Subject: A globe that finds places by itself

Hello,

We sell desk objects to travel agents and to people with family abroad. We'd like a motorised desktop globe: send it a latitude and longitude over Wi-Fi, and it tilts and spins until that place lies under a fixed map pin. Any place on Earth should be reachable within 5 seconds, and lie within 5 mm of the pin's tip, seen straight on.

The globe should be at least 120 mm across, or the map can't be read. The whole thing stands on an office shelf 350 mm deep with 280 mm of headroom, and weighs no more than 2 kg. It sits on a stand with room for keys, coins and other small things up to 35 mm tall. People lean on furniture, so 50 N pressed down on the stand's edge must not tip it. It lives indoors and gets dusted.

Power comes from an ordinary 5 V, 2 A USB adapter. The lead should leave at the back, and a tug on it must not reach the electronics.

We expect to sell 50 a year at a middle price: it should look well made, but it isn't a luxury piece. We build it ourselves. We are a two-person workshop for wood, plastics and small turned parts, we can't pay for injection moulds, and our plastic printers lay a line 0.6 mm wide. We also do our own repairs, so a worn-out motor must not mean a scrapped globe.

Can you design this for us?

Regards

**Design reasoning**

**What the globe has to do**

The pin is fixed, so the globe needs two motions: 180° of tilt for latitude and a full 360° of spin for longitude. The furthest spin in 5 seconds asks for about 75°/s; I plan on 120°/s, with ramps.

The working loads are small. A 132 mm shell with a 1.5 mm wall weighs about 80 g, and its inertia is 2/3 × 0.08 kg × (0.065 m)² = 2.3 × 10⁻⁴ kg m². Reaching 120°/s in 0.2 s takes 2.4 N mm. The duster is worse: I allow 10 N anywhere on the globe.

**Holding a globe without covering the map**

The usual mount is a ring that carries both poles. Here the ring would have to tilt with the globe, and at high latitudes the ring and its pivot would come between the pin and the map. So I hold the globe from inside. One hollow shaft enters at the equator and carries a frame, and the frame holds the polar spindle and the spin motor. Nothing stands out at the poles.

The price is a 10 mm slot round the equator. The shaft is necked to 6.5 mm there, which leaves 1.75 mm to each rim. The slot removes the map within 4.3° of the equator (5 mm on a 66 mm radius), so Singapore and Nairobi fall in the gap.

**Two small servos, two kinds of gearing**

A stepper would need a home switch on each axis. A micro servo knows its angle from its own potentiometer, but turns only 180°.

That suits the tilt, at 1:1. A servo directly on the tilt axis would block the shaft's bore, which the inner servo's lead needs. So the tilt servo sits below, behind two 35-tooth gears of module 1.6 at 56 mm centres. Its upper corner then clears the globe by 4 mm; at 50 mm centres less than 0.1 mm would be left. In the open, these gears could nip a finger, so a printed guard in the shape of an eight encloses them, and its 1.8 mm walls meet on both sides of the mesh. From behind, the upright hides the mesh: the teeth cross within 10 mm of its middle, and it reaches 15 mm. Beside it the gears' flat backs stay bare.

The spin needs a step-up. 28 teeth drive 12, and stops at ±81° of the servo give ±189° at the globe. The 81° is deliberate: a 20-tooth spline can put the horn 9° off centre, and the servo's own limit is 90°. Module 1.5 makes the thinner tooth 1.95 mm thick at the pitch circle, three printed lines.

**Torque in hand**

| Axis | Needs | Has, lasting |
|---|---|---|
| Tilt | about 10 N mm: 150 g taken 5 mm off balance, plus acceleration | 60 N mm |
| Spin | about 7 N mm: 2.4 to accelerate, 5 of drag | 25 N mm |

The drag is wanted. A felt bush on the spindle keeps the globe from coasting across the gears' play. Its 5 N mm is an estimate, still to be tested.

**One arm carries everything**

The upright is solid printed PETG, 30 × 7 mm, with a 52 mm foot. It is printed on its side, so that the layers run round the corner. Two flanged 7 × 14 × 5 bearings share one bore in its head and carry about 0.15 kg × 9.81 × 70 mm = 0.1 N m of overhang.

With the duster's 10 N at the top of the globe, the foot sees 10 × 163 = 1,630 N mm. At the insert hole the section is 26 × 4.5²/6 = 88 mm³, so the stress is 19 MPa against a yield near 47.

The stainless spindle is 3.98 mm thick and weakest at its clip grooves. The same push along the axle on a shell's rim gives 10 × 66/3.2, about 205 MPa, there, against about 240 for annealed bar. That is the tighter of the two, and it leaves out the notch effect of the groove's square corners. Fatigue there must still be worked out, and the spindle thickened if it falls short.

**Shells, hubs and pin**

Moulds are out at 50 a year, so the shells are vacuum-formed ABS, trimmed short of the equator. Each is cemented to a printed ABS hub, since ABS bonds to ABS with solvent. A pilot and a key pin centre the shell and line up the two maps.

The pin hangs on a bent brass wire that clears the globe by 2.9 mm at the nearest point. The wire's root is cranked into the upright's edge, so that it can't turn.

**A stand that holds keys and won't tip at 50 N on its edge**

Two plywood tiers are joined by three maple posts. The top is 310 mm across; the tray below is 266 mm, with a 42 mm opening above its rim. A single thick disc would be simpler, but gives no place for keys.

Pressing on the top's edge tips the stand about the tray's edge, 22 mm further in: 16 N × 133/22 gives about 95 N. The tray is routed from 18 mm plywood, and its 4 mm floor rests on the shelf.

**Wires and power**

The supply lead is clipped under the stand's rear edge, so a tug should end there. It feeds a Wi-Fi controller, which drives a separate servo board; both stand on one printed bracket behind the upright. At worst the servos draw 0.7 A each and the electronics 0.37 A, together 1.77 A.

The spin servo's lead runs through the shaft's 4 mm bore. It twists only with the tilt, so no slip ring is needed. The controller cuts the servo pulses a second after each move should have ended, so a blocked servo goes limp.

**Putting it together, and getting back in**

The stand is built upside down. Bearings, shaft and upper gear go into the upright, which is screwed to a plywood base plate with the bracket. One wood screw holds the plate to the stand, and the head of the upright's other foot screw sits in a pocket and stops it turning. The tilt servo and its gear follow, then the guard, with two screws into the upright. The shaft's lead comes out through a 12 mm hole in the guard, which its plug can pass.

The inner frame is built up on the bench with the south shell on. It slides onto the shaft while the globe is open; its screw is tightened, the lead is plugged in, and the north shell is cemented to its hub.

For repair, each hub is held by a slanted set screw that points at the slot. A 75 mm blade reaches it from outside, and shell and hub come off together.

**Check against the brief**

- **Any place:** missed in part. The pin reaches every longitude, but the map is missing within 4.3° of the equator. The controller also stays 1° short of the tilt stops, so the poles stop 1.2 mm from the pin. Even a slot no wider than the shaft's neck would lose 2.8°, so the buyer must answer before the shells are released: may the pin point into a gap for places near the equator?
- **5 seconds:** met by calculation; 376° at 120°/s takes 3.1 s, plus ramps.
- **Within 5 mm:** to be tested. Servo dead band (about 0.5°, multiplied by 2.33), gear play of 0.95° and map alignment of 0.5° add up to 2.6° of spin, or 3 mm; dead band and play in the tilt add 1.1°, or 1.3 mm, across that. The potentiometers' linearity is unknown. Once the pulses are cut, only the servo's own friction holds the tilt. The pin's tip stands 5.6 mm off the surface, so an oblique view misreads it.
- **Globe size:** met, 132 mm against 120.
- **Shelf:** met, 310 mm across and 247 mm high, under 280; 333 mm deep of 350 with the lead behind it.
- **Mass:** met. My first budget was 1.44 kg. From volumes, 1.8 litres of plywood weigh 1.23 kg, and posts and robot add 0.4, so about 1.6 kg of the 2 allowed.
- **Small things:** met, 42 mm for 35.
- **50 N on the edge:** met for tipping, at about 95 N. The tray's thin floor under that load is to be tested.
- **Dusting:** not met yet at the 10 N I allow, and to be tested. There is no slip clutch: a hand that forces the globe against a stop can overload the pinion's set screw. The duster's 10 N × 66 mm already puts 660/1.15, about 570 N, on that screw, so a clutch or a stronger hold must be designed before release. At the globe's top, 10 N × 247 mm exceeds the weight's 16 N × 133 mm: the globe tips unless it slides first, and needs a wider or heavier tray. The pin's wire must be thicker too: 1 N on the pin, 94 mm out, gives about 435 MPa, enough to bend the brass for good. The tilt gears run inside their guard, which keeps fingers and duster out of the mesh.
- **Supply:** met, 1.77 A of 2 A.
- **Lead:** leaves at the back, from its clip; the tug on it is to be tested. The shelf has only 40 mm to spare behind the stand, so the free end turns sideways there and takes 23 mm.
- **Repair:** the way in is there, though the tilt servo too comes out only with the guard and the globe off; to be tried on the first one.
- **Price:** not costed; parts and hours must be added up before a middle price can be promised.

Two more points need watching. The tilt uses the servo's whole nominal 180°, so each servo must be checked at both poles. And the shell's rim passes about 1 mm from the inner bearing's flange, so a badly formed shell will rub; each rim must be gauged before it is cemented.

design.py (build123d, millimetres) builds the pieces and their assembly, and ends with product, the parts list, where each made piece names the folder of its shop programs. Its other words: bodies: what moves as one, the first standing still; joins: how the copies of a body hold; joints: a tree, each at 0 in the pose drawn; stops: copies that meet at the end of a range; couples: gears, screws, belts and cables; cables: drawn only; order: each copy with the way it comes from, and how far; show: about six seconds of the product at work; yearly: how many are made in a year; spec: the ratings, loads, sizes and flows of such a product; drives: what moves each axis; tools: tool points with their payload; tolerances: datums, sizes and fits that matter, by piece. Part 1 of 2:

FILE: design.py
"""A desktop globe that tilts and spins until a place lies under a fixed map pin."""
import math

from build123d import *


BOTTOM = (Align.CENTER, Align.CENTER, Align.MIN)
TOP = (Align.CENTER, Align.CENTER, Align.MAX)
LEAD_IN = 0.4
M3_CLEAR = 3.4
TAPPING_PILOT = 1.8
DRILL_POINT = math.tan(math.radians(31))  # height of a 118 degree point, per mm of radius
INSERT_D, INSERT_L = 4, 4  # heat-set insert M3 x 4
SET_SCREW_L, COUNTERSUNK_HEAD = 5, 6.72  # ISO 4026 and ISO 10642, M3

# Stand
STAND_H, PLY_T = 78, 18
TOP_D, TRAY_D, TRAY_RIM = 310, 266, 14
TRAY_FLOOR = 4
POST_L, POST_W = 32, 22
POST_H = STAND_H - PLY_T - TRAY_FLOOR
POST_R, POST_ANGLE = 76, -131
POST_COUNT = 3
POST_HOLE_PITCH = 16  # two dowels above and two screws below
DOWEL_D, DOWEL_L, DOWEL_HOLE = 6, 25, 13.5
WOOD_SCREW_D, WOOD_SCREW_L, WOOD_SCREW_HEAD, WOOD_SCREW_SUNK = 3, 25, 6, 0.3
WOOD_PILOT, WOOD_PILOT_DEPTH = 2, 24
TOP_PILOT_DEPTH = 13  # for the toe screw and the cable clip's screw
CABLE_CLIP_Y, CABLE_CLIP_REACH = 138, 8  # P-clip for the supply lead under the rear edge, and its screw's distance
CABLE_CLIP_W, CABLE_CLIP_T, CABLE_CLIP_BORE = 8, 1, 4.4
CABLE_CLIP_SCREW = (0, CABLE_CLIP_Y + CABLE_CLIP_REACH)

# Base plate. The robot's origin is on the plate, in the middle of the upright's outer face.
ROBOT_X, ROBOT_Y = -52, 12
PLATE_W, PLATE_T, PLATE_CORNER, PLATE_LEDGE = 136, 4, 2, 1
HEEL_SCREW, TOE_SCREW = (21, 0), (42, 0)  # in the foot: one from below, one from above
TOE_SCREW_L = 20  # a wood screw, through foot and plate into the stand
HEEL_POCKET_D, HEEL_POCKET_DEPTH = 5.8, 3  # the heel screw's head sits in the stand's top, and clocks the plate
STAND_HEEL, STAND_TOE = ((ROBOT_X + x, ROBOT_Y + y) for x, y in (HEEL_SCREW, TOE_SCREW))
BRACKET_HOLES, SCREW_SUNK = [(17.5, 31.5), (29.5, 31.5)], 0.2  # countersunk in the plate's underside

# Upright
UPRIGHT_W, UPRIGHT_T = 30, 7
FOOT_L, FOOT_T, FOOT_FILLET = 52, 4.5, 3
WINDOW_W, WINDOW_H = 10, 4.5
AXIS_Z = 99  # the head is round about this axis
HEAD_BOSS_D, HEAD_BOSS_X = 20, 11  # bearing boss
HEAD_RECESS_D, HEAD_RECESS_DEPTH = 17, 2
HEAD_TRACK_R = 13  # the tilt gear's lug runs in a track beside the recess, whose ends stop it
SERVO_POST_L, SERVO_POST_W = 6, 12
SERVO_PLAY = 0.3

# Micro servo, MG90S pattern: origin under the output on the case's base
SERVO_FRONT, SERVO_BACK, SERVO_W, SERVO_H = 5.7, 17, 12.2, 22.7
SERVO_EAR_Z, SERVO_EAR_T, SERVO_EAR_L, SERVO_HOLE_OUT = 16, 2.4, 4.7, 2.6
SERVO_CAP_D, SERVO_CAP_Z, SERVO_BUMP_D, SERVO_BUMP_X = 11.4, 27, 5.4, -6
SERVO_JOURNAL_D, SERVO_JOURNAL_Z = 5, 21
SERVO_LEAD_Z, SERVO_GROMMET = 3.5, 0.3
SERVO_HOLES = [SERVO_FRONT + SERVO_HOLE_OUT, -SERVO_BACK - SERVO_HOLE_OUT]
SERVO_MID, SERVO_L = (SERVO_FRONT - SERVO_BACK) / 2, SERVO_FRONT + SERVO_BACK
SPLINE_D, SPLINE_ROOT, SPLINE_TEETH, SPLINE_Z, SPLINE_TAP = 4.9, 4.4, 20, 30.5, 5  # 20-tooth servo spline
HORN_HUB_D, HORN_SOCKET, HORN_T = 7, 3, 1.4
HORN_LONG, HORN_SHORT, HORN_ARM_W = 30, 17, 4  # cross horn
HORN_PLAY = 0.15  # round the horn in its pocket, filled with epoxy
HORN_SCREW_D, HORN_SCREW_CLEAR = 2.5, 2.7

# Tilt gears, 1 : 1
PRESSURE_ANGLE, TILT_BACKLASH = 20, 0.3
TILT_MODULE, TILT_TEETH, TILT_GEAR_T, TILT_GEAR_GAP = 1.6, 35, 3, 0.5
TILT_CENTRES = TILT_MODULE * TILT_TEETH
TILT_SERVO_X, TILT_SERVO_Z = SPLINE_Z - TILT_GEAR_GAP, AXIS_Z - TILT_CENTRES
SERVO_POST_X, SERVO_PILOT_DEPTH = TILT_SERVO_X - SERVO_EAR_Z - SERVO_EAR_T, 8.5
TILT_HUB_D = 10
TILT, TILT_TRAVEL = 44, 90
TILT_LUG_R, TILT_LUG_ARC, TILT_LUG_H = (9, 12.5), 40, 2.2  # stop lug on the upper gear's back

# Gear guard: a round pocket for each tilt gear, and a foot on the upright below them
GUARD_R, GUARD_WALL = TILT_MODULE * (TILT_TEETH / 2 + 1) + 1.4, 1.8
GUARD_DEPTH, GUARD_FRONT, GUARD_FOOT_Z = 7, 2, 1
GUARD_HOLE_D = 12  # on both axes: one passes the shaft's lead with its plug, one clears the horn screw's head
GUARD_SCREWS, GUARD_GRIP = [(-10, 9), (10, 9)], 3  # y and z, and the thickness under their heads
GUARD_SCREW_CLEAR, GUARD_RECESS_D = 2.4, 5

# Flanged ball bearings: bore, outside, width, flange diameter, flange thickness, inner ring's outside
TILT_BEARING = (7, 14, 5, 16, 1.1, 8.9)  # F687ZZ
SPIN_BEARING = (4, 9, 4, 10.3, 1, 5.6)  # F684ZZ
SEAT_PRESS, SLIP = 0.05, 0.02  # the outer rings are pressed in; shaft and spindle slip through the inner rings
TILT_SEAT_D, SPIN_SEAT_D = TILT_BEARING[1] - SEAT_PRESS, SPIN_BEARING[1] - SEAT_PRESS

# Globe: its own frame has the tilt axis as x and the polar axis as z
GLOBE_D, GLOBE_X, SLOT = 132, 79, 10
SHELL_T = 1.5
POLE_HOLE_D, KEY_HOLE_D, KEY_R, POLE_PLAY = 5, 3, 11, 0.1  # a hub's pilot and key pin fill these holes flush
POLE_HOLES = [(y, d, math.sqrt((GLOBE_D / 2 - SHELL_T) ** 2 - y ** 2)) for y, d in ((0, POLE_HOLE_D), (KEY_R, KEY_HOLE_D))]  # y, diameter, z inside

# Tilt shaft, from its outer end
SHAFT_D, SHAFT_BORE, SHAFT_L, SHAFT_SUNK = 8, 4, 59, 0.5
SHAFT_X = SHAFT_SUNK - TILT_GEAR_GAP - TILT_GEAR_T
JOURNAL_D, JOURNAL_L = TILT_BEARING[0] - SLIP, HEAD_BOSS_X + TILT_BEARING[4] - SHAFT_X
SHAFT_NECK_D, SHAFT_NECK_Z, SHAFT_NECK_L = 6.5, JOURNAL_L + 0.8, 4  # room for the rims of the shells
SHAFT_FLATS_AF, SHAFT_FLATS_L = 5.8, 4.2
SHAFT_SEAT_DEPTH, SHAFT_SEAT_L = 0.6, 8  # flat for the set screw
GEAR_BORE, GEAR_BORE_AF = 7.05, SHAFT_FLATS_AF + 0.05

# Spin gears, 28 : 12 up
SPIN_MODULE, SPIN_TEETH, PINION_TEETH, PINION_SHIFT, SPIN_ADDENDUM = 1.5, 28, 12, 0.3, 0.9
SPIN_CENTRES, SPIN_BACKLASH = SPIN_MODULE * (SPIN_TEETH + PINION_TEETH) / 2, 0.15
SPIN_SERVO_TRAVEL = 81  # to either stop: half a spline tooth inside the servo's own 90
SPIN_TRAVEL = SPIN_SERVO_TRAVEL * SPIN_TEETH / PINION_TEETH
STOP_R, STOP_PIN_D, STOP_PIN_L, STOP_H = 15.5, 3, 12, 3.6  # two lugs under the servo's gear meet an ISO 2338 pin in the deck
SPIN_LUG_W, SPIN_LUG_ARC = 4, 25
SPIN_GEAR_T, PINION_T = 5, 7
PINION_HUB_D, PINION_HUB_H, PINION_HUB_FLAT, PINION_BORE = 15, 7, 7, SPIN_BEARING[0] + 0.05

# Carrier
CARRIER_W, DECK_Z, FRAME_T, WEB_T = 17, 7, 8, 3
SOCKET_END = SHAFT_X + SHAFT_L - GLOBE_X
SOCKET_L, SOCKET_STOP, SOCKET_PLAY, SOCKET_EXIT_D = 18, 2, 0.15, 6.6  # the exit passes the lead's plug
SOCKET_D = SHAFT_D + SOCKET_PLAY
SOCKET_DEPTH = SOCKET_L - (SOCKET_PLAY / 2 + LEAD_IN) * DRILL_POINT  # the shaft's end seats in the drill's cone
SOCKET_SCREW_X = SOCKET_END - SOCKET_L / 2
TOWER_D, TOWER_Z = 15, -13
STOP_X, STOP_HOLE_D, STOP_BOSS_D, STOP_BOSS_H = SPIN_CENTRES - STOP_R, STOP_PIN_D + 0.05, 8, 11
HOLDER_Y, HOLDER_L, HOLDER_W, HOLDER_PLAY = -12.5, 6, 9, 0.1  # fork for the servo lead's socket
LEAD_SOCKET, LEAD_SOCKET_X, LEAD_SOCKET_DEPTH = (7, 4.2, 10), -2, 3.5  # 1.25 mm wire-to-wire pair: width, thickness, length
LEAD_PLUG, LEAD_PITCH = (5.5, 3.2, 5), 1.25
SPIN_SERVO_Z = DECK_Z - FRAME_T - SERVO_EAR_Z - SERVO_EAR_T
FRAME_END = SPIN_CENTRES + SERVO_BACK + SERVO_EAR_L + 1
SPIN_GEAR_Z = SPIN_SERVO_Z + SPLINE_Z
PINION_Z = SPIN_GEAR_Z - (PINION_T - SPIN_GEAR_T) / 2
PINION_SCREW_Z = PINION_Z + PINION_T + PINION_HUB_H / 2

# Spindle and pole hubs
SPINDLE_D = SPIN_BEARING[0] - SLIP
SPINDLE_L, SPINDLE_FLAT, SPINDLE_SEAT_L = 84, 1.5, 6
DRAG_D, DRAG_BORE, DRAG_T = 9.1, 3.2, 4  # felt bush as cut; squeezed 16% between tower and spindle, it drags with about 5 N mm
GROOVE_D, GROOVE_W, CLIP_D, CLIP_T, END_PLAY = 3.2, 0.7, 7, 0.6, 0.2
GROOVES_Z = [TOWER_Z - SPIN_BEARING[4] - END_PLAY - CLIP_T / 2, DECK_Z + SPIN_BEARING[4] + END_PLAY + CLIP_T / 2]
NOTCH_Z, NOTCH_DEPTH, NOTCH_SEAT = 35.5, 1, 1.45  # a V near each end; a hub's set screw bears this far up its outer flank
HUB_STEM_D, HUB_NECK_D, HUB_FLANGE_D, HUB_RIM = 11, 15, 28, 1.5
HUB_BORE, HUB_SOCKET = SPIN_BEARING[0] + 0.03, 14
HUB_Z = SPINDLE_L / 2 - HUB_SOCKET
HUB_BORE_DEPTH = HUB_SOCKET - LEAD_IN * DRILL_POINT  # the spindle's end seats in the drill's cone
HUB_SCREW_SLANT, HUB_LUG_W, HUB_LUG_L, HUB_SCREW_DEPTH = 30, 9, 9, 9.5  # the screw points at the slot
HUB_INSERT_L, HUB_FUNNEL_D = 6, 7  # from the screw's tip to its insert's face; a funnel leads a 75 mm blade to it when the globe is opened

# Pointer: each leg of the wire is a feed, a turn about the wire, and a bend's angle and radius
WIRE_D, WIRE_R, WIRE_KINK_R, WIRE_GROOVE = 1.3, 65, 2, 1.4
WIRE_HOLE_D, WIRE_DEPTH, WIRE_CRANK = 1.35, 10, 20  # its root is cranked, and lies in a hole and a groove of the upright
HOOK_ANGLE, HOOK_L = 77, 3  # its end turns up in a groove of the marker
WIRE_LEGS = [(WIRE_DEPTH, 0, 90, WIRE_KINK_R), (WIRE_CRANK - 2 * WIRE_KINK_R, 180, 90, WIRE_KINK_R), (3, 90, 40, 4),
             (33, 0, 15, WIRE_R), (3, 25, 32, WIRE_R), (3.5, 68, HOOK_ANGLE, WIRE_KINK_R), (HOOK_L, 0, 0, 0)]
MARKER_D, MARKER_L, MARKER_T, MARKER_TIP_R, MARKER_HEAD_Y = 8, 13, 1.5, 0.4, 3.5
MARKER_BOSS_D, MARKER_BOSS_Y, MARKER_BOSS_H = 5.6, 1, 1.5

# Boards: x across, y up the board, parts on +z
PCB_T, PCB_CORNER, PCB_HOLE = 1.6, 2.5, 2.4
PITCH, PIN, PIN_HOLE, PIN_TAIL, PIN_L, HEADER_H = 2.54, 0.64, 1, 3, 6, 2.5  # 0.1 inch pin headers
DRIVER_L, DRIVER_W, DRIVER_LEAN = 62.2, 25.4, 30
DRIVER_X, DRIVER_Y, DRIVER_Z = 28, 67, 0.5
DRIVER_CORNER_HOLES = [(sx * 28, sy * 9.9) for sx in (-1, 1) for sy in (-1, 1)]
DRIVER_SCREWS = [DRIVER_CORNER_HOLES[1], (-8, 9.9)]
SERVO_HEADERS = [(k * PITCH, -3.25 * PITCH) for k in (-8, -3, 3, 8)]
DRIVER_LINK_X, LINK_OFFSET = 11.5 * PITCH, 1.5
LINK_PINS, LINK_KEY = 6, 1  # the second pin is left out, and keys the plug
CONTROLLER_W, CONTROLLER_H = 28, 48
CONTROLLER_X, CONTROLLER_Y, CONTROLLER_Z = 26, 41, 5
CONTROLLER_SCREWS = [(sx * 10.5, 20.5) for sx in (-1, 1)]
CONTROLLER_LINK = (0, -0.5)
USB_W, USB_H, USB_L, USB_MOUTH, USB_PROUD = 8.94, 3.16, 7.3, (8.34, 2.56), 0.8  # USB Type-C
USB_Y = CONTROLLER_H / 2 + USB_PROUD
USB_TONGUE, USB_NOSE_GAP, USB_RELIEF_L, USB_CABLE_D = 6.2, 0.5, 4, 4.5
USB_C_GRIP, USB_C_GRIP_L, USB_C_GRIP_BACK = (12, 9), 15, 3.25  # right-angle plug, which keeps its lead off the globe
USB_A_NOSE, USB_A_NOSE_L, USB_A_GRIP, USB_A_GRIP_L = (12, 4.5), 12, (16, 8), 20  # USB Type-A
PLUG_L, PLUG_T, CONTACT_GRIP = 14, 2.5, 0.03

# Board bracket
BRACKET_T, BRACKET_WALL, BRACKET_STANDOFF, BRACKET_RIB_W = 4.6, 3.5, 2, 6
BRACKET_WALL_W = CONTROLLER_W - 1
BRACKET_PLAN = [(12.5, 27), (34, 27), (53, 57), (53, 60), (26, 60), (18, 42), (12.5, 35.5)]
BRACKET_EASEL_T, BRACKET_RELIEF, BRACKET_LAND = 6.5, 2, 5
BRACKET_EASEL_END, BRACKET_CORBEL_Z = 59.5, 14
BRACKET_EYE_Z, BRACKET_EYE_W = 57, 8  # holds the spin servo's lead away from the gears
BRACKET_EYE_D, BRACKET_EYE_SLIT = 5, 1.6  # the lead slips in edgewise
BRACKET_EYE_X = CONTROLLER_X - (BRACKET_WALL_W - BRACKET_EYE_W) / 2

# Frames
ROBOT = Pos(ROBOT_X, ROBOT_Y, STAND_H + PLATE_T)
GLOBE = ROBOT * Pos(GLOBE_X, 0, AXIS_Z) * Rot(TILT, 0, 0)
TILT_SERVO_SEAT = Plane((TILT_SERVO_X, 0, TILT_SERVO_Z), x_dir=(0, 0, 1), z_dir=(-1, 0, 0)).location
SPIN_SERVO_SEAT = Pos(SPIN_CENTRES, 0, SPIN_SERVO_Z) * Rot(0, 0, 180)
DRIVER_SEAT = Pos(DRIVER_X, DRIVER_Y, DRIVER_Z) * Rot(DRIVER_LEAN - 90, 0, 180) * Pos(0, DRIVER_W / 2, 0)
CONTROLLER_SEAT = Pos(CONTROLLER_X, CONTROLLER_Y, CONTROLLER_Z) * Rot(-90, 0, 180) * Pos(0, CONTROLLER_H / 2, 0)
HUB_SCREW_SEAT = Pos(0, SPINDLE_D / 2 - NOTCH_DEPTH, NOTCH_Z) * Rot(-90 - HUB_SCREW_SLANT, 0, 0) * Pos(0, -NOTCH_SEAT, 0)  # at the screw's tip
POST_SEATS = [Rot(0, 0, POST_ANGLE + k * 360 / POST_COUNT) * Pos(POST_R, 0, 0) for k in range(POST_COUNT)]
POST_HOLES = [tuple((seat * Pos(s * POST_HOLE_PITCH / 2, 0, 0)).position)[:2] for seat in POST_SEATS for s in (-1, 1)]


def across(count):
    """Places of a row of pins about its middle."""
    return [(k - (count - 1) / 2) * PITCH for k in range(count)]


LINK_ROW = [v for k, v in enumerate(across(LINK_PINS)) if k != LINK_KEY]


def gear_outline(module, teeth, backlash, shift=0, addendum=1):
    """Involute spur teeth, the first on +x."""
    alpha = math.radians(PRESSURE_ANGLE)
    pitch_r = module * teeth / 2
    base_r, root_r, tip_r = pitch_r * math.cos(alpha), pitch_r + module * (shift - 1.25), pitch_r + module * (shift + addendum)
    thickness = module * (math.pi / 2 + 2 * shift * math.tan(alpha)) - backlash / 2

    def half_angle(r):
        roll = math.acos(min(base_r / r, 1))
        return thickness / (2 * pitch_r) + math.tan(alpha) - alpha - math.tan(roll) + roll

    def polar(r, angle):
        return r * math.cos(angle), r * math.sin(angle)

    radii = [root_r + (tip_r - root_r) * k / 6 for k in range(7)]
    step, root = 2 * math.pi / teeth, half_angle(root_r)
    with BuildSketch() as outline:
        with BuildLine():
            for at in (k * step for k in range(teeth)):
                rising = [polar(r, at - half_angle(r)) for r in radii]
                falling = [polar(r, at + half_angle(r)) for r in reversed(radii)]
                Spline(rising)
                ThreePointArc(rising[-1], polar(tip_r, at), falling[0])
                Spline(falling)
                ThreePointArc(falling[-1], polar(root_r, at + step / 2), polar(root_r, at + step - root))
        make_face()
    return outline.sketch


def drilled_hole(d, depth):
    """What a twist drill takes out, from z = 0 upward; its point lies beyond the depth."""
    with BuildPart() as hole:
        with BuildSketch(Plane.XZ):
            Polygon((0, 0), (d / 2, 0), (d / 2, depth), (0, depth + d / 2 * DRILL_POINT), align=None)
        revolve(axis=Axis.Z)
    return hole.part


def sector(radii, start, arc):
    """Part of a ring, from the start angle on."""
    with BuildSketch() as outline:
        with BuildLine():
            inner = CenterArc((0, 0), radii[0], start, arc)
            outer = CenterArc((0, 0), radii[1], start, arc)
            Line(inner @ 0, outer @ 0)
            Line(inner @ 1, outer @ 1)
        make_face()
    return outline.sketch


def horn_outline(play=0):
    with BuildSketch() as outline:
        Circle(HORN_HUB_D / 2 + play)
        SlotOverall(HORN_LONG + 2 * play, HORN_ARM_W + 2 * play)
        SlotOverall(HORN_SHORT + 2 * play, HORN_ARM_W + 2 * play, rotation=90)
    return outline.sketch


def spline_outline():
    with BuildSketch() as outline:
        corners = [((SPLINE_ROOT if k % 2 else SPLINE_D) / 2, k * math.pi / SPLINE_TEETH) for k in range(2 * SPLINE_TEETH)]
        Polygon(*[(r * math.cos(a), r * math.sin(a)) for r, a in corners], align=None)
    return outline.sketch


def wire_path():
    """The pointer's centre line from its seat in the upright, and the plane of its hook, about the hook's corner."""
    point, heading, toward, edges = Vector(0, 0, 0), Vector(0, -1, 0), Vector(0, 0, 1), []
    for feed, turn, angle, radius in WIRE_LEGS:
        edges.append(Edge.make_line(point, point + heading * feed))
        point += heading * feed
        if angle:
            toward = toward.rotate(Axis((0, 0, 0), heading), turn)
            centre, pivot = point + toward * radius, Axis((0, 0, 0), heading.cross(toward))
            middle, end = (centre - toward.rotate(pivot, a) * radius for a in (angle / 2, angle))
            edges.append(Edge.make_three_point_arc(point, middle, end))
            point, heading, toward = end, heading.rotate(pivot, angle), toward.rotate(pivot, angle)
    corner = point - heading * (HOOK_L + WIRE_KINK_R * math.tan(math.radians(HOOK_ANGLE / 2)))
    return Wire(edges), Plane(corner, x_dir=-toward, z_dir=heading.cross(toward))


WIRE_SEAT = (UPRIGHT_T / 2, 0, AXIS_Z - WIRE_CRANK)
WIRE_PATH, HOOK_PLANE = wire_path()
MARKER_SEAT = Pos(WIRE_SEAT) * HOOK_PLANE.location * Pos(0, 0, WIRE_D / 2)


# ---------------------------------------------------------------- stand

def make_stand_tray():
    """The lower tier: a ring with a 45 degree inner wall round a thin floor."""
    rim_r = TRAY_D / 2 - TRAY_RIM
    with BuildPart() as tray:
        with BuildSketch(Plane.XZ):
            Polygon((0, 0), (TRAY_D / 2, 0), (TRAY_D / 2, PLY_T), (rim_r, PLY_T), (rim_r - PLY_T + TRAY_FLOOR, TRAY_FLOOR), (0, TRAY_FLOOR), align=None)
        revolve(axis=Axis.Z)
        with Locations(*[Pos(x, y, 0) * Rot(180, 0, 0) for x, y in POST_HOLES]):
            CounterSinkHole(M3_CLEAR / 2, WOOD_SCREW_HEAD / 2 + WOOD_SCREW_SUNK, PLY_T, counter_sink_angle=90)
    return tray.part


def make_stand_post():
    with BuildPart() as post:
        Box(POST_L, POST_W, POST_H, align=BOTTOM)
        with GridLocations(POST_HOLE_PITCH, 0, 2, 1):
            Cylinder(WOOD_PILOT / 2, WOOD_PILOT_DEPTH, align=BOTTOM, mode=Mode.SUBTRACT)
        with Locations((0, 0, POST_H)), GridLocations(POST_HOLE_PITCH, 0, 2, 1):
            Hole(DOWEL_D / 2, DOWEL_HOLE)
    return post.part


def make_stand_top():
    with BuildPart() as top:
        Cylinder(TOP_D / 2, PLY_T, align=BOTTOM)
        with Locations(*POST_HOLES):
            Cylinder(DOWEL_D / 2, DOWEL_HOLE, align=BOTTOM, mode=Mode.SUBTRACT)
        with Locations(CABLE_CLIP_SCREW):
            Cylinder(WOOD_PILOT / 2, TOP_PILOT_DEPTH, align=BOTTOM, mode=Mode.SUBTRACT)
        # Under the robot's foot
        with Locations((*STAND_TOE, PLY_T)):
            Hole(WOOD_PILOT / 2, TOP_PILOT_DEPTH)
        with Locations((*STAND_HEEL, PLY_T)):
            Hole(HEEL_POCKET_D / 2, HEEL_POCKET_DEPTH)
    return top.part


# ---------------------------------------------------------------- fixed parts of the robot

def make_base_plate():
    with BuildPart() as plate:
        with BuildSketch(), Locations((PLATE_W / 2 - PLATE_LEDGE, 0)):
            RectangleRounded(PLATE_W, PLATE_W, PLATE_CORNER)
        extrude(amount=PLATE_T)
        with Locations(*[Pos(x, y, 0) * Rot(180, 0, 0) for x, y in BRACKET_HOLES]):
            CounterSinkHole(M3_CLEAR / 2, COUNTERSUNK_HEAD / 2 + SCREW_SUNK, PLATE_T, counter_sink_angle=90)
        with Locations(HEEL_SCREW, TOE_SCREW):
            Hole(M3_CLEAR / 2)
    return plate.part


def make_upright():
    with BuildPart() as upright:
        with BuildSketch(Plane.XZ) as side:
            Polygon((0, 0), (FOOT_L, 0), (FOOT_L, FOOT_T), (UPRIGHT_T, FOOT_T), (UPRIGHT_T, AXIS_Z), (0, AXIS_Z), align=None)
            fillet(side.vertices().sort_by_distance((UPRIGHT_T, FOOT_T))[0], FOOT_FILLET)
        extrude(amount=UPRIGHT_W / 2, both=True)
        # Head: both tilt bearings sit in one bore, flanges outward
        head = Plane.YZ.shift_origin((0, 0, AXIS_Z))
        with Locations(head):
            Cylinder(UPRIGHT_W / 2, UPRIGHT_T, align=BOTTOM)
            Cylinder(HEAD_BOSS_D / 2, HEAD_BOSS_X, align=BOTTOM)
            Cylinder(HEAD_RECESS_D / 2, HEAD_RECESS_DEPTH, align=BOTTOM, mode=Mode.SUBTRACT)
            Cylinder(TILT_SEAT_D / 2, HEAD_BOSS_X, align=BOTTOM, mode=Mode.SUBTRACT)
        chamfer(upright.edges().filter_by(GeomType.CIRCLE).filter_by(lambda e: abs(e.radius - TILT_SEAT_D / 2) < 0.01), LEAD_IN)
        # Track for the tilt gear's lug
        track_arc = 2 * TILT_TRAVEL + TILT_LUG_ARC
        extrude(head * sector((HEAD_RECESS_D / 2, HEAD_TRACK_R), -track_arc / 2, track_arc), HEAD_RECESS_DEPTH, dir=(1, 0, 0), mode=Mode.SUBTRACT)
        # Servo: two posts for its ears, and an opening for its gear cover
        with BuildSketch(Plane.YZ), Locations((0, TILT_SERVO_Z + SERVO_MID)), GridLocations(0, SERVO_L + 2 * SERVO_PLAY + SERVO_POST_L, 1, 2):
            RectangleRounded(SERVO_POST_W, SERVO_POST_L, 1)
        extrude(amount=SERVO_POST_X)
        with BuildSketch(Plane.YZ), Locations((0, TILT_SERVO_Z)):
            Circle(SERVO_CAP_D / 2 + SERVO_PLAY)
            with Locations((0, SERVO_BUMP_X)):
                Circle(SERVO_BUMP_D / 2 + SERVO_PLAY)
        extrude(amount=UPRIGHT_T, mode=Mode.SUBTRACT)
        with Locations(*[Plane.YZ.offset(SERVO_POST_X).shift_origin((SERVO_POST_X, 0, TILT_SERVO_Z + z)) for z in SERVO_HOLES]):
            Hole(TAPPING_PILOT / 2, SERVO_PILOT_DEPTH)
        # Screws of the gear guard
        with Locations(*[Plane.YZ.shift_origin((0, y, z)) for y, z in GUARD_SCREWS]):
            Cylinder(TAPPING_PILOT / 2, UPRIGHT_T, align=BOTTOM, mode=Mode.SUBTRACT)
        # Window above the foot
        with Locations((0, 0, FOOT_T)):
            Box(UPRIGHT_T + FOOT_FILLET, WINDOW_W, WINDOW_H, align=(Align.MIN, Align.CENTER, Align.MIN), mode=Mode.SUBTRACT)
        # Foot screws
        with Locations((*HEEL_SCREW, FOOT_T)):
            Hole(INSERT_D / 2, FOOT_T)
        with Locations((*TOE_SCREW, FOOT_T)):
            CounterSinkHole(M3_CLEAR / 2, WOOD_SCREW_HEAD / 2, FOOT_T, counter_sink_angle=90)
        # Seat of the pointer wire: a hole for its root, and a groove for its crank
        with Locations(Pos(WIRE_SEAT) * Rot(90, 0, 0)):
            Cylinder(WIRE_HOLE_D / 2, WIRE_DEPTH, align=BOTTOM, mode=Mode.SUBTRACT)
        half, edge = WIRE_GROOVE / 2, -UPRIGHT_W / 2
        floor = half - WIRE_DEPTH - WIRE_KINK_R
        with BuildSketch(Plane.YZ.offset(UPRIGHT_T / 2).shift_origin(WIRE_SEAT)):
            Polygon((edge, -half), (-WIRE_DEPTH, -half), (-WIRE_DEPTH, half), (floor, WIRE_KINK_R), (floor, WIRE_CRANK + half), (edge, WIRE_CRANK + half), align=None)
        extrude(amount=half, both=True, mode=Mode.SUBTRACT)
    return upright.part


def servo_gear(outline, thickness):
    """A gear for a servo's cross horn, which lies in a pocket in its back, z = 0."""
    with BuildPart() as gear:
        extrude(outline, thickness)
        extrude(horn_outline(HORN_PLAY), HORN_T, mode=Mode.SUBTRACT)
        Hole(HORN_SCREW_CLEAR / 2)
    return gear.part


def make_tilt_servo_gear():
    return servo_gear(gear_outline(TILT_MODULE, TILT_TEETH, TILT_BACKLASH), TILT_GEAR_T)


def make_gear_guard():
    """Encloses both tilt gears; its walls meet on both sides of the mesh. Its back lies on the upright's outer face."""
    with BuildPart() as guard:
        with Locations((0, 0, GUARD_FOOT_Z)):
            Box(GUARD_DEPTH, UPRIGHT_W, TILT_SERVO_Z - GUARD_FOOT_Z, align=(Align.MAX, Align.CENTER, Align.MIN))
        with Locations(*[Plane.YZ.shift_origin((0, 0, z)) for z in (AXIS_Z, TILT_SERVO_Z)]):
            Cylinder(GUARD_R + GUARD_WALL, GUARD_DEPTH, align=TOP)
            Cylinder(GUARD_R, GUARD_DEPTH - GUARD_FRONT, align=TOP, mode=Mode.SUBTRACT)
            Cylinder(GUARD_HOLE_D / 2, GUARD_DEPTH, align=TOP, mode=Mode.SUBTRACT)
        with Locations(*[Pos(-GUARD_DEPTH, y, z) * Rot(0, -90, 0) for y, z in GUARD_SCREWS]):
            Cylinder(GUARD_SCREW_CLEAR / 2, GUARD_DEPTH, align=TOP, mode=Mode.SUBTRACT)
            Cylinder(GUARD_RECESS_D / 2, GUARD_DEPTH - GUARD_GRIP, align=TOP, mode=Mode.SUBTRACT)
    return guard.part


def make_pointer_wire():
    with BuildPart() as wire:
        with BuildSketch(Plane.XZ):
            Circle(WIRE_D / 2)
        sweep(path=WIRE_PATH)
    return wire.part


def make_marker():
    """The red map pin; its back is z = 0, and the corner of the wire's hook lies behind its origin."""
    head_r = MARKER_D / 2
    span = MARKER_L - head_r - MARKER_TIP_R
    slope = math.asin((head_r - MARKER_TIP_R) / span)
    with BuildPart() as marker:
        with BuildSketch(), Locations((0, MARKER_HEAD_Y)):
            Circle(head_r)
            with Locations((0, -span)):
                Circle(MARKER_TIP_R)
            flank = [(r * math.cos(slope), y - r * math.sin(slope)) for r, y in ((MARKER_TIP_R, -span), (head_r, 0))]
            Polygon(*flank, *[(-x, y) for x, y in reversed(flank)], align=None)
        extrude(amount=MARKER_T)
        chamfer(marker.edges().group_by(Axis.Z)[-1], MARKER_TIP_R / 2)
        # Boss on its back, grooved for the hook
        with BuildSketch():
            with Locations((0, MARKER_BOSS_Y)):
                Circle(MARKER_BOSS_D / 2)
            with BuildLine():
                FilletPolyline(Vector(0, -MARKER_D).rotate(Axis.Z, -HOOK_ANGLE), (0, 0), (0, MARKER_D), radius=WIRE_KINK_R)
            trace(line_width=WIRE_GROOVE, mode=Mode.SUBTRACT)
        extrude(amount=MARKER_BOSS_H, dir=(0, 0, -1))
    return marker.part


def make_board_bracket():
    """A wall for the controller and an easel for the driver on one base."""
    wall_y = CONTROLLER_Y - BRACKET_STANDOFF
    right, left, waist, edge = (x for x, _ in BRACKET_PLAN[3:])
    lean = math.radians(DRIVER_LEAN)

    def on_easel(up, behind):
        return DRIVER_Y - up * math.sin(lean) - behind * math.cos(lean), DRIVER_Z + up * math.cos(lean) - behind * math.sin(lean)

    def on_plate(behind):
        return DRIVER_Y + DRIVER_Z * math.tan(lean) - behind / math.cos(lean), 0

    land = DRIVER_W - BRACKET_LAND
    with BuildPart() as bracket:
        with BuildSketch():
            Polygon(*BRACKET_PLAN, align=None)
        extrude(amount=BRACKET_T)
        # Controller: a wall with a rib behind each long edge of the board
        with Locations((CONTROLLER_X, wall_y, 0)):
            Box(BRACKET_WALL_W, BRACKET_WALL, CONTROLLER_Z + CONTROLLER_H, align=(Align.CENTER, Align.MAX, Align.MIN))
        with Locations(*[(CONTROLLER_X + x, wall_y, 0) for x, _ in CONTROLLER_SCREWS]):
            Box(BRACKET_RIB_W, BRACKET_STANDOFF, CONTROLLER_Z + CONTROLLER_H, align=(Align.CENTER, Align.MIN, Align.MIN))
        with BuildSketch(Plane.XZ.offset(BRACKET_WALL - wall_y)):
            Polygon((edge, 0), (waist, 0), (waist, BRACKET_T), (edge, BRACKET_CORBEL_Z), align=None)
        extrude(amount=-DRIVER_Y, mode=Mode.SUBTRACT)
        # Open guide eye on top of the wall
        with BuildSketch(Plane.XZ.offset(-wall_y)), Locations((BRACKET_EYE_X, BRACKET_EYE_Z)):
            Circle(BRACKET_EYE_W / 2)
            Rectangle(BRACKET_EYE_W, BRACKET_EYE_W, align=(Align.CENTER, Align.MAX))
            Circle(BRACKET_EYE_D / 2, mode=Mode.SUBTRACT)
            Rectangle(BRACKET_EYE_SLIT, BRACKET_EYE_W, align=(Align.CENTER, Align.MIN), mode=Mode.SUBTRACT)
        extrude(amount=BRACKET_WALL)
        # Driver: a land behind its upper edge, a relief for its pins, and a rib behind its middle
        with BuildSketch(Plane.YZ.offset(left)):
            Polygon(on_plate(BRACKET_EASEL_T), on_plate(BRACKET_RELIEF), on_easel(land - 1, BRACKET_RELIEF), on_easel(land, 0),
                    on_easel(DRIVER_W, 0), on_easel(DRIVER_W, BRACKET_EASEL_T), align=None)
        extrude(amount=BRACKET_EASEL_END - left)
        with BuildSketch(Plane.XZ):
            Polygon((right, 0), (BRACKET_EASEL_END, 0), (BRACKET_EASEL_END, BRACKET_CORBEL_Z), (right, BRACKET_T), align=None)
        extrude(amount=-DRIVER_Y, mode=Mode.SUBTRACT)
        with BuildSketch(Plane.YZ.offset(left)):
            Polygon(on_plate(BRACKET_EASEL_T), (on_easel(2, 0)[0], 0), on_easel(2, 0), on_easel(DRIVER_W, 0), on_easel(DRIVER_W, BRACKET_EASEL_T), align=None)
        extrude(amount=2 * (DRIVER_X - left))
        with Locations(*[CONTROLLER_SEAT * Pos(at) for at in CONTROLLER_SCREWS], *[DRIVER_SEAT * Pos(at) for at in DRIVER_SCREWS]):
            Cylinder(TAPPING_PILOT / 2, BRACKET_EASEL_T, align=TOP, mode=Mode.SUBTRACT)
        with Locations(*[(x, y, BRACKET_T) for x, y in BRACKET_HOLES]):
            Hole(INSERT_D / 2, BRACKET_T)
    return bracket.part


def make_driver_board():
    """Sixteen servo outputs in four groups, and a six-way link at each end."""
    with BuildPart() as board:
        with BuildSketch():
            RectangleRounded(DRIVER_L, DRIVER_W, PCB_CORNER)
            with Locations(*DRIVER_CORNER_HOLES, DRIVER_SCREWS[1]):
                Circle(PCB_HOLE / 2, mode=Mode.SUBTRACT)
            with Locations(*SERVO_HEADERS), GridLocations(PITCH, PITCH, 4, 3):
                Circle(PIN_HOLE / 2, mode=Mode.SUBTRACT)
            with Locations((-DRIVER_LINK_X, 0), (DRIVER_LINK_X, 0)), GridLocations(0, PITCH, 1, LINK_PINS):
                Circle(PIN_HOLE / 2, mode=Mode.SUBTRACT)
        extrude(amount=PCB_T)
    return board.part


def make_controller_board():
    with BuildPart() as board:
        with BuildSketch():
            RectangleRounded(CONTROLLER_W, CONTROLLER_H, PCB_CORNER)
            with Locations(*CONTROLLER_SCREWS):
                Circle(PCB_HOLE / 2, mode=Mode.SUBTRACT)
            with Locations(CONTROLLER_LINK), GridLocations(PITCH, 0, LINK_PINS, 1):
                Circle(PIN_HOLE / 2, mode=Mode.SUBTRACT)
        extrude(amount=PCB_T)
    return board.part


# ---------------------------------------------------------------- tilting parts

def make_tilt_gear():
    """The upper gear: its back is z = 0, and its hub bears on the outer bearing's inner ring."""
    hub_l = TILT_GEAR_GAP + HEAD_RECESS_DEPTH - TILT_BEARING[4]
    with BuildPart() as gear:
        extrude(gear_outline(TILT_MODULE, TILT_TEETH, TILT_BACKLASH), TILT_GEAR_T)
        Cylinder(TILT_HUB_D / 2, hub_l, align=TOP)
        with BuildSketch(Plane.XY.offset(-hub_l)):
            Circle(GEAR_BORE / 2)
            Rectangle(GEAR_BORE, GEAR_BORE_AF, mode=Mode.INTERSECT)
        extrude(amount=hub_l + TILT_GEAR_T, mode=Mode.SUBTRACT)
        chamfer(gear.faces().sort_by(Axis.Z)[0].inner_wires()[0].edges(), LEAD_IN)
        extrude(sector(TILT_LUG_R, -90 - TILT_LUG_ARC / 2, TILT_LUG_ARC), TILT_LUG_H, dir=(0, 0, -1))
    return gear.part


def make_tilt_shaft():
    """Hollow, for the spin servo's lead."""
    seat_z = SHAFT_L - SOCKET_L / 2
    with BuildPart() as shaft:
        with BuildSketch(Plane.XZ) as half:
            Polygon((SHAFT_BORE / 2, 0), (JOURNAL_D / 2, 0), (JOURNAL_D / 2, JOURNAL_L), (SHAFT_D / 2, JOURNAL_L),
                    (SHAFT_D / 2, SHAFT_L), (SHAFT_BORE / 2, SHAFT_L), align=None)
            ends = half.vertices().group_by(Axis.Y)
            chamfer(ends[0] + ends[-1], LEAD_IN)
            with Locations((SHAFT_NECK_D / 2, SHAFT_NECK_Z)):
                Rectangle(SHAFT_D, SHAFT_NECK_L, align=Align.MIN, mode=Mode.SUBTRACT)
        revolve(axis=Axis.Z)
        with GridLocations(0, SHAFT_FLATS_AF + SHAFT_D, 1, 2):
            Box(SHAFT_D, SHAFT_D, SHAFT_FLATS_L, align=BOTTOM, mode=Mode.SUBTRACT)
        with Locations((0, SHAFT_D - SHAFT_SEAT_DEPTH, seat_z)):
            Box(SHAFT_D, SHAFT_D, SHAFT_SEAT_L, mode=Mode.SUBTRACT)
    return shaft.part


def make_carrier():
    """Socket for the tilt shaft, tower for the spindle's bearings and frame for the spin servo under one deck."""
    start, stop = SOCKET_END - SOCKET_L, SOCKET_END + SOCKET_STOP
    under_deck = (Align.MIN, Align.CENTER, Align.MAX)
    with BuildPart() as carrier:
        with Locations((start, 0, DECK_Z)):
            Box(FRAME_END - start, CARRIER_W, WEB_T, align=under_deck)
            Box(stop - start, CARRIER_W, 2 * DECK_Z, align=under_deck)
        with Locations((stop, (CARRIER_W - WEB_T) / 2, DECK_Z)):
            Box(-stop, WEB_T, 2 * DECK_Z, align=under_deck)
        with Locations((0, 0, DECK_Z)):
            Box(FRAME_END, CARRIER_W, FRAME_T, align=under_deck)
            Cylinder(TOWER_D / 2, DECK_Z - TOWER_Z, align=TOP)
        # Fork for the socket of the servo's lead, which keeps the lead off the spindle
        width, thickness, _ = LEAD_SOCKET
        with BuildSketch(Plane.YZ), Locations((HOLDER_Y, -width / 2)):
            Rectangle(HOLDER_W, DECK_Z + width / 2, align=(Align.CENTER, Align.MIN))
            Rectangle(thickness + 2 * HOLDER_PLAY, width + HOLDER_PLAY, align=(Align.CENTER, Align.MIN), mode=Mode.SUBTRACT)
        extrude(amount=HOLDER_L)
        # Seat of the stop pin
        with Locations(Pos(STOP_X, 0, DECK_Z) * Rot(180, 0, 0)):
            Cylinder(STOP_BOSS_D / 2, STOP_BOSS_H, align=BOTTOM)
            add(drilled_hole(STOP_HOLE_D, STOP_PIN_L - STOP_H), mode=Mode.SUBTRACT)
        # Bearing bore
        with Locations((0, 0, DECK_Z)):
            Hole(SPIN_SEAT_D / 2)
        chamfer(carrier.edges().filter_by(GeomType.CIRCLE).filter_by(lambda e: abs(e.radius - SPIN_SEAT_D / 2) < 0.01), LEAD_IN)
        # Shaft socket with its stop, the lead's exit, and the set screw
        with Locations(Plane.YZ.offset(start)):
            add(drilled_hole(SOCKET_D, SOCKET_DEPTH), mode=Mode.SUBTRACT)
            Cylinder(SOCKET_EXIT_D / 2, stop - start, align=BOTTOM, mode=Mode.SUBTRACT)
        chamfer(carrier.faces().sort_by(Axis.X)[0].inner_wires()[0].edges(), LEAD_IN)
        with Locations(Pos(SOCKET_SCREW_X, 0, 0) * Rot(-90, 0, 0)):
            Cylinder(INSERT_D / 2, CARRIER_W / 2, align=BOTTOM, mode=Mode.SUBTRACT)
        # Servo pocket and ear screws
        with Locations((SPIN_CENTRES - SERVO_MID, 0, DECK_Z)):
            Box(SERVO_L + 2 * SERVO_PLAY, SERVO_W + 2 * SERVO_PLAY, FRAME_T, align=TOP, mode=Mode.SUBTRACT)
        with Locations(*[(SPIN_CENTRES - x, 0, DECK_Z) for x in SERVO_HOLES]):
            Hole(TAPPING_PILOT / 2, FRAME_T)
    return carrier.part


def make_spin_servo_gear():
    """At mid-travel +x faces the pinion and the stop pin.."""
    radii = (STOP_R - SPIN_LUG_W / 2, STOP_R + SPIN_LUG_W / 2)
    face = SPIN_SERVO_TRAVEL + math.degrees(math.asin(STOP_PIN_D / 2 / STOP_R))
    with BuildPart() as gear:
        add(servo_gear(gear_outline(SPIN_MODULE, SPIN_TEETH, SPIN_BACKLASH, -PINION_SHIFT), SPIN_GEAR_T))
        for start in (face, -face - SPIN_LUG_ARC):
            extrude(sector(radii, start, SPIN_LUG_ARC), STOP_H, dir=(0, 0, -1))
    return gear.part


def make_drag_bush():
    """Dense felt between the spindle's bearings: the globe doesn't coast across the gears' play, and stays where it was brought.."""
    with BuildPart() as bush:
        Cylinder(DRAG_D / 2, DRAG_T, align=BOTTOM)
        Hole(DRAG_BORE / 2)
    return bush.part


# ---------------------------------------------------------------- spinning parts

def make_spin_pinion():
    """A tooth gap faces +x."""
    with BuildPart() as pinion:
        extrude(gear_outline(SPIN_MODULE, PINION_TEETH, SPIN_BACKLASH, PINION_SHIFT, SPIN_ADDENDUM).rotate(Axis.Z, 180 / PINION_TEETH), PINION_T)
        with BuildSketch(Plane.XY.offset(PINION_T)):
            Circle(PINION_HUB_D / 2)
            Rectangle(PINION_HUB_D, 2 * PINION_HUB_FLAT, mode=Mode.INTERSECT)
        extrude(amount=PINION_HUB_H)
        Hole(PINION_BORE / 2)
        chamfer(pinion.faces().sort_by(Axis.Z)[0].inner_wires()[0].edges(), LEAD_IN)
        with Locations(Pos(0, 0, PINION_SCREW_Z - PINION_Z) * Rot(-90, 0, 0)):
            Cylinder(INSERT_D / 2, PINION_HUB_FLAT, align=BOTTOM, mode=Mode.SUBTRACT)
    return pinion.part


def make_spindle():
    """Its notches and its flat face +y, and put the key pins of both hubs on one meridian.."""
    flank = 2 * NOTCH_DEPTH / math.tan(math.radians(HUB_SCREW_SLANT))
    with BuildPart() as spindle:
        Cylinder(SPINDLE_D / 2, SPINDLE_L)
        chamfer(spindle.edges().filter_by(GeomType.CIRCLE), LEAD_IN)
        with BuildSketch(Plane.XZ), Locations(*[(SPINDLE_D / 2, z) for z in GROOVES_Z]):
            Rectangle(SPINDLE_D - GROOVE_D, GROOVE_W)
        revolve(axis=Axis.Z, mode=Mode.SUBTRACT)
        with BuildSketch(Plane.YZ), Locations(*[(SPINDLE_D / 2, z) for z in (-NOTCH_Z, NOTCH_Z)]):
            Polygon((-NOTCH_DEPTH, 0), (NOTCH_DEPTH, -flank), (NOTCH_DEPTH, flank), align=None)
        extrude(amount=SPINDLE_D, both=True, mode=Mode.SUBTRACT)
        with Locations((0, SPINDLE_FLAT + SPINDLE_D / 2, PINION_SCREW_Z)):
            Box(SPINDLE_D, SPINDLE_D, SPINDLE_SEAT_L, mode=Mode.SUBTRACT)
    return spindle.part


def make_pole_hub():
    """A trumpet on which a hemisphere is seated, centred, clocked and then solvent-cemented. Its origin is the globe's centre.."""
    dome_r, flange_r, neck_r = GLOBE_D / 2 - SHELL_T, HUB_FLANGE_D / 2, HUB_NECK_D / 2
    rim_z = math.sqrt(dome_r ** 2 - flange_r ** 2)
    lug_face = HUB_SCREW_SEAT * Pos(0, 0, HUB_LUG_L)
    _, lug_y, lug_z = (lug_face * Pos(0, -HUB_LUG_W / 2, 0)).position
    slope = math.tan(math.radians(HUB_SCREW_SLANT))
    with BuildPart() as hub:
        with BuildSketch(Plane.XZ):
            with BuildLine():
                Polyline((0, dome_r), (0, HUB_Z), (HUB_STEM_D / 2, HUB_Z), (neck_r, rim_z - HUB_RIM - flange_r + neck_r), (flange_r, rim_z - HUB_RIM), (flange_r, rim_z))
                RadiusArc((0, dome_r), (flange_r, rim_z), dome_r)
            make_face()
        revolve(axis=Axis.Z)
        # Pilot and key pin, which end flush with the globe
        for y, d, z in POLE_HOLES:
            with Locations((0, y, z)):
                Cylinder((d - POLE_PLAY) / 2, 2 * HUB_RIM, align=BOTTOM)
                Cylinder((d - POLE_PLAY) / 2, HUB_RIM, align=TOP)
        Sphere(GLOBE_D / 2, mode=Mode.INTERSECT)
        # Lug for the slanted set screw, which draws the hub onto the spindle's end
        with BuildSketch(Plane.YZ):
            Polygon((0, HUB_Z), (lug_y - (lug_z - HUB_Z) * slope, HUB_Z), (lug_y, lug_z), (0, lug_z + lug_y * slope), align=None)
        extrude(amount=HUB_LUG_W / 2, both=True)
        with Locations((0, 0, HUB_Z)):
            add(drilled_hole(HUB_BORE, HUB_BORE_DEPTH), mode=Mode.SUBTRACT)
        chamfer(hub.faces().sort_by(Axis.Z)[0].inner_wires()[0].edges(), LEAD_IN)
        with Locations(lug_face * Rot(180, 0, 0)):
            add(drilled_hole(INSERT_D, HUB_SCREW_DEPTH), mode=Mode.SUBTRACT)
            Cone(HUB_FUNNEL_D / 2, 0, HUB_FUNNEL_D / 2, align=BOTTOM, mode=Mode.SUBTRACT)
    return hub.part


def make_hemisphere():
    """Trimmed back from the equator by half the slot through which the tilt shaft enters. The key hole lies on the same meridian of both maps."""
    with BuildPart() as shell:
        with BuildSketch(Plane.XZ):
            Circle(GLOBE_D / 2)
            Circle(GLOBE_D / 2 - SHELL_T, mode=Mode.SUBTRACT)
            with Locations((0, SLOT / 2)):
                Rectangle(GLOBE_D, GLOBE_D, align=Align.MIN, mode=Mode.INTERSECT)
        revolve(axis=Axis.Z)
        # Pole hole and key hole, each with a lead-in on the inside
        for y, d, z in POLE_HOLES:
            mouth_r = d / 2 + LEAD_IN + SHELL_T
            with Locations((0, y, z - SHELL_T)):
                Cylinder(d / 2, 3 * SHELL_T, align=BOTTOM, mode=Mode.SUBTRACT)
                Cone(mouth_r, 0, mouth_r, align=BOTTOM, mode=Mode.SUBTRACT)
    return shell.part


# ---------------------------------------------------------------- bought parts

def make_servo_case():
    with BuildPart() as case:
        with BuildSketch(), Locations((SERVO_MID, 0)):
            RectangleRounded(SERVO_L, SERVO_W, 0.8)
        extrude(amount=SERVO_H)
        with BuildSketch(Plane.XY.offset(SERVO_EAR_Z)):
            with Locations((SERVO_MID, 0)):
                RectangleRounded(SERVO_L + 2 * SERVO_EAR_L, SERVO_W, 0.8)
            with Locations(*[(x, 0) for x in SERVO_HOLES]):
                Circle(1.15, mode=Mode.SUBTRACT)
        extrude(amount=SERVO_EAR_T)
        with BuildSketch(Plane.XY.offset(SERVO_H)):
            Circle(SERVO_CAP_D / 2)
            with Locations((SERVO_BUMP_X, 0)):
                Circle(SERVO_BUMP_D / 2)
        extrude(amount=SERVO_CAP_Z - SERVO_H)
        # Seams of the bottom plate and the gear cover, and the four case screws
        with BuildSketch(Plane.XY.offset(SERVO_LEAD_Z + 1.5), Plane.XY.offset(SERVO_EAR_Z - 1.5)), Locations((SERVO_MID, 0)):
            Rectangle(SERVO_L, SERVO_W)
            RectangleRounded(SERVO_L - 0.4, SERVO_W - 0.4, 0.6, mode=Mode.SUBTRACT)
        extrude(amount=0.3, mode=Mode.SUBTRACT)
        with Locations((SERVO_MID, 0)), GridLocations(SERVO_L - 3.6, SERVO_W - 3.6, 2, 2):
            Cylinder(1.2, 0.6, align=BOTTOM, mode=Mode.SUBTRACT)
        with Locations((-SERVO_BACK, 0, SERVO_LEAD_Z)):
            Box(2 * SERVO_GROMMET, 5, 2.4)
        with Locations((0, 0, SERVO_JOURNAL_Z)):
            Cylinder(SERVO_JOURNAL_D / 2 + 0.03, SERVO_CAP_Z, align=BOTTOM, mode=Mode.SUBTRACT)
    return case.part


def make_servo_output():
    with BuildPart() as output:
        with Locations((0, 0, SERVO_JOURNAL_Z)):
            Cylinder(SERVO_JOURNAL_D / 2, SERVO_CAP_Z - SERVO_JOURNAL_Z, align=BOTTOM)
        extrude(Plane.XY.offset(SERVO_CAP_Z) * spline_outline(), SPLINE_Z - SERVO_CAP_Z, dir=(0, 0, 1))
        with Locations((0, 0, SPLINE_Z)):
            Hole(HORN_SCREW_D / 2, SPLINE_TAP)
    return output.part


def make_servo_horn():
    """The spline's end is z = 0."""
    with BuildPart() as horn:
        extrude(horn_outline(), HORN_T)
        Cylinder(HORN_HUB_D / 2, HORN_SOCKET, align=TOP)
        extrude(spline_outline(), HORN_SOCKET, dir=(0, 0, -1), mode=Mode.SUBTRACT)
        Hole(HORN_SCREW_CLEAR / 2)
        with Locations(*[(s * x, 0) for s in (-1, 1) for x in (7, 10, 13)], (0, -6.5), (0, 6.5)):
            Hole(0.5)
    return horn.part


def make_bearing_outer(size):
    """The flange stands on z = 0; the shields lie 0.3 back."""
    _, outside, width, flange_d, flange_t, ring_d = size
    with BuildPart() as ring:
        Cylinder(flange_d / 2, flange_t, align=BOTTOM)
        Cylinder(outside / 2, width - flange_t, align=TOP)
        Hole(ring_d / 2 + 0.03)
        with Locations((0, 0, flange_t), (0, 0, flange_t - width)):
            Cylinder(outside / 2 - 0.8, 0.6, mode=Mode.SUBTRACT)
    return ring.part


def make_bearing_inner(size):
    bore, _, width, _, flange_t, ring_d = size
    with BuildPart() as ring:
        with Locations((0, 0, flange_t)):
            Cylinder(ring_d / 2, width, align=TOP)
        Hole(bore / 2)
    return ring.part

def make_pan_screw(d, length, head_d, head_h, point=0):
    """Cross-recessed; a tapping screw has a point."""
    with BuildPart() as screw:
        Cylinder(head_d / 2, head_h, align=BOTTOM)
        fillet(screw.edges().sort_by(Axis.Z)[-1], head_h / 2)
        Cylinder(d / 2, length - point, align=TOP)
        if point:
            with Locations((0, 0, -length)):
                Cone(0.2, d / 2, point, align=BOTTOM)
        with Locations((0, 0, head_h)), PolarLocations(0, 2, angular_range=180):
            Box(head_d / 2, d / 4, head_h * 0.6, align=TOP, mode=Mode.SUBTRACT)
    return screw.part


def make_countersunk_screw(d, length, head_d, point=0):
    """With a hexagon socket; a wood screw has a point and a cross recess."""
    with BuildPart() as screw:
        Cone(d / 2, head_d / 2, (head_d - d) / 2, align=TOP)
        Cylinder(d / 2, length - point, align=TOP)
        if point:
            with Locations((0, 0, -length)):
                Cone(0.1, d / 2, point, align=BOTTOM)
            with PolarLocations(0, 2, angular_range=180):
                Box(d, d / 4, 1.3, align=TOP, mode=Mode.SUBTRACT)
        else:
            with BuildSketch():
                RegularPolygon(1, 6, major_radius=False)
            extrude(amount=-1.3, mode=Mode.SUBTRACT)
    return screw.part


def make_set_screw(d, length):
    with BuildPart() as screw:
        Cylinder(d / 2, length, align=TOP)
        chamfer(screw.edges().sort_by(Axis.Z)[0], 0.35)
        with BuildSketch():
            RegularPolygon(d / 4, 6, major_radius=False)
        extrude(amount=-2, mode=Mode.SUBTRACT)
    return screw.part


def make_insert():
    with BuildPart() as insert:
        Cylinder(INSERT_D / 2, INSERT_L, align=TOP)
        Hole(1.5)
    return insert.part


def make_stop_pin():
    with BuildPart() as pin:
        Cylinder(STOP_PIN_D / 2, STOP_PIN_L, align=BOTTOM)
        chamfer(pin.edges().filter_by(GeomType.CIRCLE), 0.3)
    return pin.part


def make_cable_clip():
    """A P-clip, screwed shut; it lies on z = 0, and the cable runs along x."""
    loop_r = CABLE_CLIP_BORE / 2 + CABLE_CLIP_T
    with BuildPart() as clip:
        with BuildSketch(Plane.YZ):
            Rectangle(CABLE_CLIP_REACH + CABLE_CLIP_W / 2, 2 * CABLE_CLIP_T, align=Align.MIN)
            with Locations((0, loop_r)):
                Circle(loop_r)
                Circle(CABLE_CLIP_BORE / 2, mode=Mode.SUBTRACT)
        extrude(amount=CABLE_CLIP_W / 2, both=True)
        with Locations((0, CABLE_CLIP_REACH)):
            Hole(M3_CLEAR / 2)
    return clip.part


def make_clip():
    with BuildPart() as clip:
        with BuildSketch():
            Circle(CLIP_D / 2)
            Circle(GROOVE_D / 2, mode=Mode.SUBTRACT)
            Polygon((0, -1.2), (CLIP_D / 2, -1.7), (CLIP_D / 2, 1.7), (0, 1.2), align=None, mode=Mode.SUBTRACT)
        extrude(amount=CLIP_T)
    return clip.part


def make_dowel():
    with BuildPart() as dowel:
        Cylinder(DOWEL_D / 2 - 0.03, DOWEL_L)
        chamfer(dowel.edges().filter_by(GeomType.CIRCLE), 0.8)
    return dowel.part


def make_header(columns, rows, pins):
    """An upright pin header on the board's face, z = 0."""
    with BuildPart() as header:
        Box(columns * PITCH, rows * PITCH, HEADER_H, align=BOTTOM)
        with Locations(*[(x, y, -PIN_TAIL) for x, y in pins]):
            Box(PIN, PIN, PIN_TAIL + HEADER_H + PIN_L, align=BOTTOM)
    return header.part


def make_angled_header():
    """Its pins turn toward +y."""
    with BuildPart() as header:
        with Locations((0, LINK_OFFSET, 0)):
            Box(LINK_PINS * PITCH, HEADER_H, PITCH, align=(Align.CENTER, Align.MIN, Align.MIN))
        with Locations(*[(x, 0, (PITCH + PIN) / 2) for x in LINK_ROW]):
            Box(PIN, PIN, PIN_TAIL + (PITCH + PIN) / 2, align=TOP)
            Box(PIN, LINK_OFFSET + HEADER_H + PIN_L, PIN, align=(Align.CENTER, Align.MIN, Align.MAX))
    return header.part


def make_plug(ways, pins):
    """A crimp housing of 2.54 pitch, mouth down."""
    with BuildPart() as plug:
        Box(ways * PITCH, PLUG_T, PLUG_L, align=BOTTOM)
        chamfer(plug.edges().filter_by(Axis.Z).group_by(Axis.Y)[-1], 0.5)
        with Locations(*[(x, 0, 0) for x in pins]):
            Box(PIN, PIN - CONTACT_GRIP, PIN_L + 1, align=BOTTOM, mode=Mode.SUBTRACT)
    return plug.part


def make_lead_socket():
    """Its mouth is z = 0; two cut corners key it."""
    with BuildPart() as socket:
        Box(*LEAD_SOCKET, align=TOP)
        with Locations((0, 0, -LEAD_SOCKET_DEPTH)):
            add(make_lead_plug(CONTACT_GRIP), mode=Mode.SUBTRACT)
    return socket.part


def make_lead_plug(grip=0):
    """Its nose is z = 0."""
    width, thickness, length = LEAD_PLUG
    with BuildPart() as plug:
        Box(width, thickness - grip, length, align=BOTTOM)
        chamfer(plug.edges().filter_by(Axis.Z).group_by(Axis.Y)[-1], 0.5)
    return plug.part


def make_usb_socket():
    """Its mouth is z = 0."""
    with BuildPart() as socket:
        with BuildSketch():
            SlotOverall(USB_W, USB_H)
        extrude(amount=-USB_L)
        with BuildSketch():
            SlotOverall(*USB_MOUTH)
        extrude(amount=-USB_TONGUE, mode=Mode.SUBTRACT)
    return socket.part


def usb_grip(section, length):
    """A plug's moulding and bend relief, along z."""
    with BuildPart() as grip:
        with BuildSketch():
            RectangleRounded(*section, 2)
        extrude(amount=length)
        with Locations((0, 0, length)):
            Cone(section[1] / 2 - 0.5, USB_CABLE_D / 2 + 0.2, USB_RELIEF_L, align=BOTTOM)
    return grip.part


USB_C_ARM = Pos(0, USB_C_GRIP_BACK, USB_C_GRIP[1] / 2) * Rot(90, 0, 0)


def make_usb_c_plug():
    with BuildPart() as plug:
        with Locations(USB_C_ARM):
            add(usb_grip(USB_C_GRIP, USB_C_GRIP_L))
        with BuildSketch(Plane.XY.offset(1)):
            SlotOverall(USB_MOUTH[0], USB_MOUTH[1] + CONTACT_GRIP)
        extrude(amount=-1 - USB_NOSE_GAP - USB_TONGUE)
    return plug.part


def make_usb_a_plug():
    with BuildPart() as plug:
        add(usb_grip(USB_A_GRIP, USB_A_GRIP_L))
        Box(*USB_A_NOSE, USB_A_NOSE_L, align=TOP)
    return plug.part


# ---------------------------------------------------------------- assembly

FLIP = Rot(0, 180, 0)
TILT_SERVO, SPIN_SERVO = ROBOT * TILT_SERVO_SEAT, GLOBE * SPIN_SERVO_SEAT
TILT_OUTPUT = TILT_SERVO * Rot(0, 0, 180 + TILT)
TILT_AXIS = GLOBE * Pos(-GLOBE_X, 0, 0) * Rot(0, 90, 0)  # z runs from the upright's outer face to the globe
DRIVER, CONTROLLER = ROBOT * DRIVER_SEAT, ROBOT * CONTROLLER_SEAT
TILT_BEARING_SEATS = [ROBOT * Pos(HEAD_RECESS_DEPTH, 0, AXIS_Z) * Rot(0, -90, 0), ROBOT * Pos(HEAD_BOSS_X, 0, AXIS_Z) * Rot(0, 90, 0)]
SPIN_BEARING_SEATS = [GLOBE * Pos(0, 0, DECK_Z), GLOBE * Pos(0, 0, TOWER_Z) * FLIP]
SERVO_PLUGS = [DRIVER * Pos(SERVO_HEADERS[0][0] + x, SERVO_HEADERS[0][1], PCB_T + HEADER_H) * Rot(0, 0, 90) for x in across(4)[:2]]
